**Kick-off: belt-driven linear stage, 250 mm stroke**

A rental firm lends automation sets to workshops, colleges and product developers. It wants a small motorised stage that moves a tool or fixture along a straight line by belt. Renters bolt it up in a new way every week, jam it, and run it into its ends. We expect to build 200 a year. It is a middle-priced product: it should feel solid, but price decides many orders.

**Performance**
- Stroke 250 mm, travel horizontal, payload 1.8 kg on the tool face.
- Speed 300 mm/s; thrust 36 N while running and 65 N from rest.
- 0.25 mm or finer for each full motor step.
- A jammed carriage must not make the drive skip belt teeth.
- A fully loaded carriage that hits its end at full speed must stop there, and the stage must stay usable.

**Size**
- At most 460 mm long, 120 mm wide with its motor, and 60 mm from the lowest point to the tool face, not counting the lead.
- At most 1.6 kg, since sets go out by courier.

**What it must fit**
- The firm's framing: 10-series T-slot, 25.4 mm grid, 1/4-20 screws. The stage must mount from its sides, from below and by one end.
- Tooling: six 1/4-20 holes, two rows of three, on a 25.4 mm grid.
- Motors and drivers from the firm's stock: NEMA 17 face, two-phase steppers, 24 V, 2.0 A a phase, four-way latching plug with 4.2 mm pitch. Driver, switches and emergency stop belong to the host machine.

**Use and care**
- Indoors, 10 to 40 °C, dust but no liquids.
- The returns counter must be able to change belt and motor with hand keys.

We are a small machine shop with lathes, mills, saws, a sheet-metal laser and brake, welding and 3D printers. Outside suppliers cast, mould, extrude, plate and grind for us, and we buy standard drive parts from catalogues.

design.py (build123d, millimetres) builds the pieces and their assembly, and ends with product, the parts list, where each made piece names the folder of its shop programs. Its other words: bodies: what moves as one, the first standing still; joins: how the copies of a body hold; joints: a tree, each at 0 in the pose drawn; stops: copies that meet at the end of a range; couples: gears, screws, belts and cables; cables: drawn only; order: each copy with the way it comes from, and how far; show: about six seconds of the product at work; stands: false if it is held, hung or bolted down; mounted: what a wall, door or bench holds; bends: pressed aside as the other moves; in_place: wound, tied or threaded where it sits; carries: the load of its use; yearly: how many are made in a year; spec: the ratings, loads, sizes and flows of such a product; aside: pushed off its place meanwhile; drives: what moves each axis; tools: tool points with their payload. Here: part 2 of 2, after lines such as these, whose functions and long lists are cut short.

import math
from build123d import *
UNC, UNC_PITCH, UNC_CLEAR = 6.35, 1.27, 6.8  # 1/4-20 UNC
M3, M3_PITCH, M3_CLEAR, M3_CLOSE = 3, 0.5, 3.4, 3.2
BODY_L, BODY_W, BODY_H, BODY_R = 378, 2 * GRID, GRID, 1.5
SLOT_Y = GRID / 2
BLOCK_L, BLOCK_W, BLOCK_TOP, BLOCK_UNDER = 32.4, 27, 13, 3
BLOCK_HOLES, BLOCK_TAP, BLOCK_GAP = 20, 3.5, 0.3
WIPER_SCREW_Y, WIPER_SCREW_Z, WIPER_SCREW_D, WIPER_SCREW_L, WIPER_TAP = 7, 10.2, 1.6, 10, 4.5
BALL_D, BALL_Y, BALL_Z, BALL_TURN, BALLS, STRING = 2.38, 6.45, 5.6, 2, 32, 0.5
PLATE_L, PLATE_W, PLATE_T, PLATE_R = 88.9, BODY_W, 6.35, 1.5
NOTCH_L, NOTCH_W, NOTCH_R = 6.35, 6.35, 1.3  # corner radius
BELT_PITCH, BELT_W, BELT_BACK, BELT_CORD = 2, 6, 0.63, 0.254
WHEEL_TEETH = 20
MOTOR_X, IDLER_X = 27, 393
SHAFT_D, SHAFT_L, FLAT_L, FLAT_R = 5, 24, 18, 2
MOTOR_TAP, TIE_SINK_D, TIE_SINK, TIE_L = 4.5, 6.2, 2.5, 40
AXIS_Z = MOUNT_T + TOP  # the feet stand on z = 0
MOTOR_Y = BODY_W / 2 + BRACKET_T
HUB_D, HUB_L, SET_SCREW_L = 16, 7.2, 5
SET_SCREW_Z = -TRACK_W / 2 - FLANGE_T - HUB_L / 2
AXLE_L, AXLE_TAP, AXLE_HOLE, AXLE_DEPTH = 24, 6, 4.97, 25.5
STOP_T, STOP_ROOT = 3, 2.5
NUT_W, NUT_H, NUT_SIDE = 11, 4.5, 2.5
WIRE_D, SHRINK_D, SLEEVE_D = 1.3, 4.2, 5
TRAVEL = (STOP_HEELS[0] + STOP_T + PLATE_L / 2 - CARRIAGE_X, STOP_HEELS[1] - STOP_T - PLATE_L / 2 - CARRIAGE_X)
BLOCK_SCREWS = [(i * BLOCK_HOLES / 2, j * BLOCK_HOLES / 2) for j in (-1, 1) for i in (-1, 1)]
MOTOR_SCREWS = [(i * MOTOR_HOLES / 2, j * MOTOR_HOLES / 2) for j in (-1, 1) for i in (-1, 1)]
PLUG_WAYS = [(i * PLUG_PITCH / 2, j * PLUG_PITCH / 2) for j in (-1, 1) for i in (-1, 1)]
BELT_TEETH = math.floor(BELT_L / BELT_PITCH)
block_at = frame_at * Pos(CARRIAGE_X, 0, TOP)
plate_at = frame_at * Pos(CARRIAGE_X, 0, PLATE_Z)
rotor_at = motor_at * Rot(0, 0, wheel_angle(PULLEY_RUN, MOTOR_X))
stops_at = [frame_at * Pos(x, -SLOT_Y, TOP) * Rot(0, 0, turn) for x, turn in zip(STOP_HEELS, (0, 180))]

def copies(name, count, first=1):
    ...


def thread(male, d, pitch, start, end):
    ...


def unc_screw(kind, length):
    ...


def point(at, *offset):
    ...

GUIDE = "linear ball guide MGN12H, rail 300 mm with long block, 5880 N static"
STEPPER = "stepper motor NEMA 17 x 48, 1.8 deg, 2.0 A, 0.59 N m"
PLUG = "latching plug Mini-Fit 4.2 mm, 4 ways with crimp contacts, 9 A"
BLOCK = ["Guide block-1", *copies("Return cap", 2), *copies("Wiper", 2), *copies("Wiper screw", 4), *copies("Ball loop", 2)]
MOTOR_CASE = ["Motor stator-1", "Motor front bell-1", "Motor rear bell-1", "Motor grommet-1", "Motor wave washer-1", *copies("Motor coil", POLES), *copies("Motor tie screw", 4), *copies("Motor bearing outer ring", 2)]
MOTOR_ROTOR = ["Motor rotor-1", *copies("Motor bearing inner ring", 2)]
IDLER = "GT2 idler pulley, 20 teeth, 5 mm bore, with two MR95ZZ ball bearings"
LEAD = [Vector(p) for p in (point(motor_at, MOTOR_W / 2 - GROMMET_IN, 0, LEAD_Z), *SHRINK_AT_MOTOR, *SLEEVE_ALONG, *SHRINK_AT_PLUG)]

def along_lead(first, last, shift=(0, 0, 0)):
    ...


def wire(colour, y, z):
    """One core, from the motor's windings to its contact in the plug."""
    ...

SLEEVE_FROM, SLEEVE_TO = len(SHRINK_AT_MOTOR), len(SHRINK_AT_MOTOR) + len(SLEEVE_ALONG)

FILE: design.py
CLAMPS = [[f"{name}-{k}" for name in ("Belt tab", "Belt jaw", "Jaw screw")] for k in (1, 2)]
RATED, PEAK, STALL, TENSION = 36, 65, 93, 40  # newtons at the belt: at speed, from rest, holding, and standing in each run
SPEED, PAYLOAD, CARRIAGE_KG = 300, 1.8, 0.15
STOP_RATE = 3.3  # kN/mm, from the carriage through a stop into the body
KNOCK = round(RATED + SPEED * math.sqrt(STOP_RATE * (PAYLOAD + CARRIAGE_KG)))  # newtons: the full payload, driven into a stop at full speed

product = {
    "name": "Belt-driven linear stage, 250 mm stroke",
    "yearly": 200,
    "pieces": {
        "Body": {"folder": "body", "material": "aluminium 6063-T6", "finish": "anodised aluminium"},
        "Carriage plate": {"folder": "carriage_plate", "material": "aluminium 6061-T6", "finish": "aluminium"},
        "Belt tab": {"folder": "belt_tab", "material": "aluminium 6061-T6", "finish": "aluminium"},
        "Belt jaw": {"folder": "belt_jaw", "material": "aluminium 6061-T6", "finish": "aluminium"},
        "Nut bar": {"folder": "nut_bar", "material": "aluminium 6061-T6", "finish": "aluminium"},
        "Motor bracket": {"folder": "motor_bracket", "material": "aluminium 6061-T6", "finish": "aluminium"},
        "Stop": {"folder": "stop", "material": "aluminium 6061-T6", "finish": "aluminium"},
        "Mounting foot": {"folder": "mounting_foot", "material": "aluminium 6061-T6", "finish": "aluminium"},
        "Idler cap": {"folder": "idler_cap", "material": "PETG", "finish": "black plastic"},
        "End plate": {"folder": "end_plate", "material": "PETG", "finish": "black plastic"},
        "Belt keeper": {"folder": "belt_keeper", "material": "ASA", "finish": "black plastic"},
        "Rail": {"bought": GUIDE, "material": "bearing steel 100Cr6", "finish": "steel", "grams": 195},
        "Guide block": {"bought": GUIDE, "material": "bearing steel 100Cr6", "finish": "steel", "grams": 44,
                        "threads": [thread(False, M3, M3_PITCH, (x, y, BLOCK_TOP), (x, y, BLOCK_TOP - BLOCK_TAP)) for x, y in BLOCK_SCREWS]
                        + [thread(False, WIPER_SCREW_D, 0.35, (i * BLOCK_L / 2, j * WIPER_SCREW_Y, WIPER_SCREW_Z), (i * (BLOCK_L / 2 - WIPER_TAP), j * WIPER_SCREW_Y, WIPER_SCREW_Z))
                           for i in (-1, 1) for j in (-1, 1)]},
        "Return cap": {"bought": GUIDE, "material": "acetal (POM)", "finish": "black plastic", "grams": 1.2},
        "Wiper": {"bought": GUIDE, "material": "rubber NBR", "finish": "black rubber", "grams": 0.4},
        "Wiper screw": {"bought": GUIDE, "material": "stainless steel 304", "finish": "stainless steel", "grams": 0.2,
                        "threads": [thread(True, WIPER_SCREW_D, 0.35, (0, 0, 0), (0, 0, -WIPER_SCREW_L))]},
        "Ball loop": {"bought": GUIDE, "material": "bearing steel 100Cr6", "finish": "steel", "grams": 1.8},
        "Motor stator": {"bought": STEPPER, "material": "electrical steel M400-50A", "finish": "#333335 paint", "grams": 175},
        "Motor front bell": {"bought": STEPPER, "material": "aluminium A380", "finish": "black paint", "grams": 24,
                             "threads": [thread(False, M3, M3_PITCH, (x, y, 0), (x, y, -MOTOR_TAP)) for x, y in MOTOR_SCREWS]},
        "Motor rear bell": {"bought": STEPPER, "material": "aluminium A380", "finish": "black paint", "grams": 23},
        "Motor coil": {"bought": STEPPER, "material": "copper", "finish": "copper", "grams": 5},
        "Motor grommet": {"bought": STEPPER, "material": "PA6", "finish": "dark grey plastic", "grams": 0.1},
        "Motor tie screw": {"bought": STEPPER, "material": "bolt steel 23MnB4", "finish": "zinc steel", "grams": 2.3},
        "Motor bearing outer ring": {"bought": STEPPER, "material": "bearing steel 100Cr6", "finish": "steel", "grams": 3.4},
        "Motor bearing inner ring": {"bought": STEPPER, "material": "bearing steel 100Cr6", "finish": "steel", "grams": 1.5},
        "Motor wave washer": {"bought": STEPPER, "material": "spring steel", "finish": "blackened steel", "grams": 0.2},
        "Motor rotor": {"bought": STEPPER, "material": "steel C45", "finish": "steel", "grams": 78},
        "Pulley": {"bought": "GT2 timing pulley, 20 teeth, 5 mm bore, for a 6 mm belt", "material": "aluminium 6061-T6", "finish": "aluminium", "grams": 6,
                   "threads": [thread(False, M3, M3_PITCH, (i * HUB_D / 2, j * HUB_D / 2, SET_SCREW_Z), (i * SHAFT_D / 2, j * SHAFT_D / 2, SET_SCREW_Z)) for i, j in ((1, 0), (0, 1))]},
        "Idler": {"bought": IDLER, "material": "aluminium 6061-T6", "finish": "aluminium", "grams": 1.7},
        "Idler bearing outer ring": {"bought": IDLER, "material": "bearing steel 100Cr6", "finish": "steel", "grams": 0.4},
        "Idler bearing inner ring": {"bought": IDLER, "material": "bearing steel 100Cr6", "finish": "steel", "grams": 0.3},
        "Belt": {"bought": f"GT2 timing belt, 6 mm wide, 1.38 thick, glass cords, open, cut to {BELT_TEETH} teeth", "material": "rubber CR", "finish": "black rubber", "grams": 6},
        "Pulley spacer": {"bought": "round spacer for M5, 8 x 5.2 x 6", "material": "aluminium 6061-T6", "finish": "aluminium"},
        "Idler axle": {"bought": "pull dowel 5 h7 x 24, tapped M3 at one end", "material": "stainless steel 303", "finish": "stainless steel",
                       "threads": [thread(False, M3, M3_PITCH, (0, 0, 0), (0, 0, -AXLE_TAP))]},
        "Rail screw": {"bought": "ISO4762 M3x12", "finish": "stainless steel"},
        "Jaw screw": {"bought": "ISO4762 M3x12", "finish": "stainless steel"},
        "Tab screw": {"bought": "ISO4762 M3x8", "finish": "stainless steel"},
        "Plate screw": {"bought": "ISO4762 M3x6", "finish": "stainless steel"},
        "Motor screw": {"bought": "ISO7380 M3x8", "finish": "stainless steel"},
        "Set screw": {"bought": "ISO4026 M3x5", "finish": "blackened steel"},
        "Stop screw": unc_screw("button head socket screw 1/4-20 x 3/8", 9.5),
        "End screw": unc_screw("button head socket screw 1/4-20 x 1/2", 12.7),
        "Foot screw": unc_screw("button head socket screw 1/4-20 x 1/2", 12.7),
        "Bracket screw": unc_screw("flanged button head socket screw 1/4-20 x 1/2", 12.7),
        "Cap screw": unc_screw("low head socket screw 1/4-20 x 1/2", 12.7),
        "Slot nut": {"bought": "T-slot nut, 10 series, 1/4-20, offset", "material": "steel C45", "finish": "blackened steel",
                     "threads": [thread(False, UNC, UNC_PITCH, (0, 0, 0), (0, 0, -NUT_H))]},
        "Plug": {"bought": PLUG, "material": "PA6", "finish": "black plastic", "grams": 1.3},
        "Contact": {"bought": PLUG, "material": "brass C260", "finish": "tin", "grams": 0.15},
    },
    "bodies": {
        "frame": ["Body-1"],
        "carriage": [*BLOCK, "Carriage plate-1", *copies("Plate screw", 4), *CLAMPS[0], *CLAMPS[1], *copies("Tab screw", 2)],
        "rotor": [*MOTOR_ROTOR, "Pulley spacer-1", "Pulley-1", *copies("Set screw", 2)],
        "idler": ["Idler-1", *copies("Idler bearing outer ring", 2)],
    },
    # Threadlocker goes on the rail, plate, tab, jaw, motor and set screws; the cap and end screws have a nylon patch instead. Those get
    # 0.6 N m at most, since they bear on PETG, and so do the jaw screws, which then press the belt with 200 N. The locking is left undrawn
    "joins": [["Idler axle-1", "Idler cap-1", "press"]],
    "joints": [
        {"name": "travel", "type": "slide", "on": "frame", "moves": "carriage", "at": point(block_at, 0, 0, BALL_Z), "axis": [1, 0, 0], "range": list(TRAVEL)},
        {"name": "motor shaft", "type": "hinge", "on": "frame", "moves": "rotor", "at": [MOTOR_X, MOTOR_Y, AXIS_Z], "axis": [0, 1, 0]},
        {"name": "idler wheel", "type": "hinge", "on": "frame", "moves": "idler", "at": [IDLER_X, SLOT_Y, AXIS_Z], "axis": [0, 1, 0]},
    ],
    "stops": [{"joint": "travel", "at": at, "between": ["Carriage plate-1", name]} for at, name in zip(TRAVEL, copies("Stop", 2))],
    "couples": [
        {"follows": "motor shaft", "drive": "travel", "ratio": 360 / (WHEEL_TEETH * BELT_PITCH), "between": ["Pulley-1", "Belt tab-1"], "belt": "Belt-1"},
        {"follows": "idler wheel", "drive": "motor shaft", "ratio": 1, "between": ["Idler-1", "Pulley-1"], "belt": "Belt-1"},
    ],
    "bends": [["Belt-1", name] for clamp in CLAMPS for name in clamp],  # the clamps grip the belt's ends and carry them along
    # Both runs stay taut up to the rated thrust. Beyond it the short run may slacken, and the keeper holds the belt in mesh until the motor stalls.
    "drives": [{"joint": "travel", "by": ["Motor stator-1", "Motor rotor-1"], "rated": RATED, "peak": PEAK, "speed": SPEED, "brake": False}],
    "tools": [{"on": "Carriage plate-1", "at": point(plate_at, 0, 0, PLATE_T), "payload_kg": PAYLOAD}],
    # Supply: the host machine's stepper driver, 24 V DC, 2.0 A a phase at most; its stop button cuts that supply.
    # Motor phase A: black and green, phase B: red and blue; 22 AWG (5 A) from the windings to the plug's contacts (9 A).
    # The stage has no brake, encoder, switch or board, and no cable moves with the carriage.
    "cables": [
        *[wire(colour, y, z) for colour, (y, z) in zip(("blue", "red", "black", "green"), PLUG_WAYS)],
        {"d": SHRINK_D, "finish": "black rubber", "through": along_lead(0, SLEEVE_FROM)},
        {"d": SLEEVE_D, "finish": "black fabric", "through": along_lead(SLEEVE_FROM, SLEEVE_TO)},
        {"d": SHRINK_D, "finish": "black rubber", "through": along_lead(SLEEVE_TO, len(LEAD) - 1)},
    ],
    "order": [
        {"put": ["Body-1"]},
        {"put": ["Slot nut-1", "Slot nut-3", "Slot nut-4", "Slot nut-5"], "from": [-1, 0, 0], "travel": 120},
        {"put": ["Slot nut-2", "Slot nut-6"], "from": [1, 0, 0], "travel": 35},
        # With the body upside down the bar lies on the centre land, and the two spigots take its ends.
        {"put": ["Nut bar-1"], "from": [1, 0, 0], "travel": BODY_L + 10},
        {"put": ["End plate-1"], "from": [-1, 0, 0], "travel": 15},
        {"put": copies("End screw", 2), "from": [-1, 0, 0], "travel": 20},
        {"put": ["Idler cap-1"], "from": [1, 0, 0], "travel": 15},
        {"put": copies("Cap screw", 2), "from": [1, 0, 0], "travel": 40},
        {"put": ["Idler-1", *copies("Idler bearing outer ring", 2), *copies("Idler bearing inner ring", 2)], "from": [0, 0, -1], "travel": 25},
        {"put": ["Idler axle-1"], "from": [0, 1, 0], "travel": 32},
        {"put": ["Rail-1", *BLOCK], "from": [0, 0, 1], "travel": 20},
        {"put": [f"Rail screw-{k}" for k in (1, 2, 3, 4, 7, 8, 9, 10, 11, 12)], "from": [0, 0, 1], "travel": 20},
        {"put": copies("Rail screw", 2, 5), "from": [0, 0, 1], "travel": 20, "aside": {name: [75, 0, 0] for name in BLOCK}},
        {"group": "drive", "steps": [
            {"put": [*MOTOR_CASE, *MOTOR_ROTOR]},
            {"put": ["Motor bracket-1"], "from": [0, -1, 0], "travel": 30},
            {"put": copies("Motor screw", 4), "from": [0, -1, 0], "travel": 15},
            {"put": ["Pulley spacer-1"], "from": [0, -1, 0], "travel": 30},
            # The keeper is hooked between the flanges, and the pulley is pushed home on its spacer.
            {"group": "wheel", "steps": [{"put": ["Pulley-1"]}, {"put": ["Belt keeper-1"], "from": [-1, 0, 0], "travel": 25}]},
            {"put": ["@wheel"], "from": [0, -1, 0], "travel": 25},
            {"put": ["Set screw-1"], "from": list((rotor_at * Pos(1, 0, 0)).position - rotor_at.position), "travel": 10},
            {"put": ["Set screw-2"], "from": list((rotor_at * Pos(0, 1, 0)).position - rotor_at.position), "travel": 10},
        ]},
        {"put": ["@drive"], "from": [0, 1, 0], "travel": 30},
        {"put": copies("Bracket screw", 2), "from": [0, 1, 0], "travel": 20},
        # The jaws drop onto the slot's floor. The belt is fed in over the pulley, where the keeper turns it down and out of the lower slot;
        # it is laid in along that slot, led over the idler through the opening in the cap's end, and its ends are laid on the jaws' teeth from above.
        {"put": copies("Belt jaw", 2), "from": [0, 0, 1], "travel": 15},
        {"put": ["Belt-1"], "in_place": "threaded"},
        {"put": copies("Belt tab", 2), "from": [0, 0, 1], "travel": 15},
        {"put": copies("Jaw screw", 2), "from": [0, 0, 1], "travel": 20},
        # The clamps wait further out on the slack belt while the plate goes on, and slide into its notches one at a time.
        {"put": ["Carriage plate-1"], "from": [0, 0, 1], "travel": 20,
         "aside": {name: [way * NOTCH_L, 0, 0] for clamp, way in zip(CLAMPS, (-1, 1)) for name in clamp}},
        # After these screws the motor is slid out until the plucked lower run rings at 95 Hz, which is 40 N, and its bracket is tightened.
        {"put": [*copies("Plate screw", 4), *copies("Tab screw", 2)], "from": [0, 0, 1], "travel": 15},
        {"put": copies("Stop", 2), "from": [0, 0, 1], "travel": 20},
        {"put": copies("Stop screw", 2), "from": [0, 0, 1], "travel": 25},
        # The feet cross the slot in which the belt is laid, so they go on after it.
        {"put": copies("Mounting foot", 2), "from": [0, 0, -1], "travel": 20},
        {"put": copies("Foot screw", 2), "from": [0, 0, -1], "travel": 25},
        {"put": ["Plug-1", *copies("Contact", 4)], "from": [0, 0, 1], "travel": 20},  # crimped to the lead, and comes with the motor
    ],
    "show": [{"move": {"travel": TRAVEL[1]}, "seconds": 1.4}, {"move": {"travel": TRAVEL[0]}, "seconds": 1.8},
             {"move": {"travel": 80}, "seconds": 1.4}, {"move": {"travel": 0}, "seconds": 1.2}],
    "stands": False,
    # It is mounted on its feet or, with these off, by both side slots and the lower slot away from the motor, or by its end once the end plate is off. The other lower slot
    # holds the belt's return run: it takes only flat nuts, up to 3 thick, and screws that reach no more than 5.4 into the profile.
    "mounted": ["Body-1"],
    "carries": [{"on": ["Carriage plate-1"], "newtons": 18}],
    "spec": {
        "grams": 1520,
        "size": [410, None, 54.8],
        "volts": 24,
        "mates": [["Carriage plate-1", "1/4-20"], ["Body-1", "1/4-20"], ["Motor bracket-1", "NEMA 17"]],
        "loads": [{"on": "Carriage plate-1", "newtons": STALL, "way": [1, 0, 0]},
                  {"on": "Idler axle-1", "newtons": 2 * STALL, "way": [-1, 0, 0]},
                  {"on": "Pulley-1", "newtons": 2 * TENSION + STALL, "way": [1, 0, 0]},
                  *[{"on": name, "newtons": KNOCK, "way": [way, 0, 0], "at": point(at, STOP_T, 0, BLOCK_TOP)}
                    for name, way, at in zip(copies("Stop", 2), (-1, 1), stops_at)],
                  *[{"on": name, "newtons": TENSION + STALL, "way": [way, 0, 0]} for clamp, way in zip(CLAMPS, (-1, 1)) for name in clamp[:2]]],
    },
}
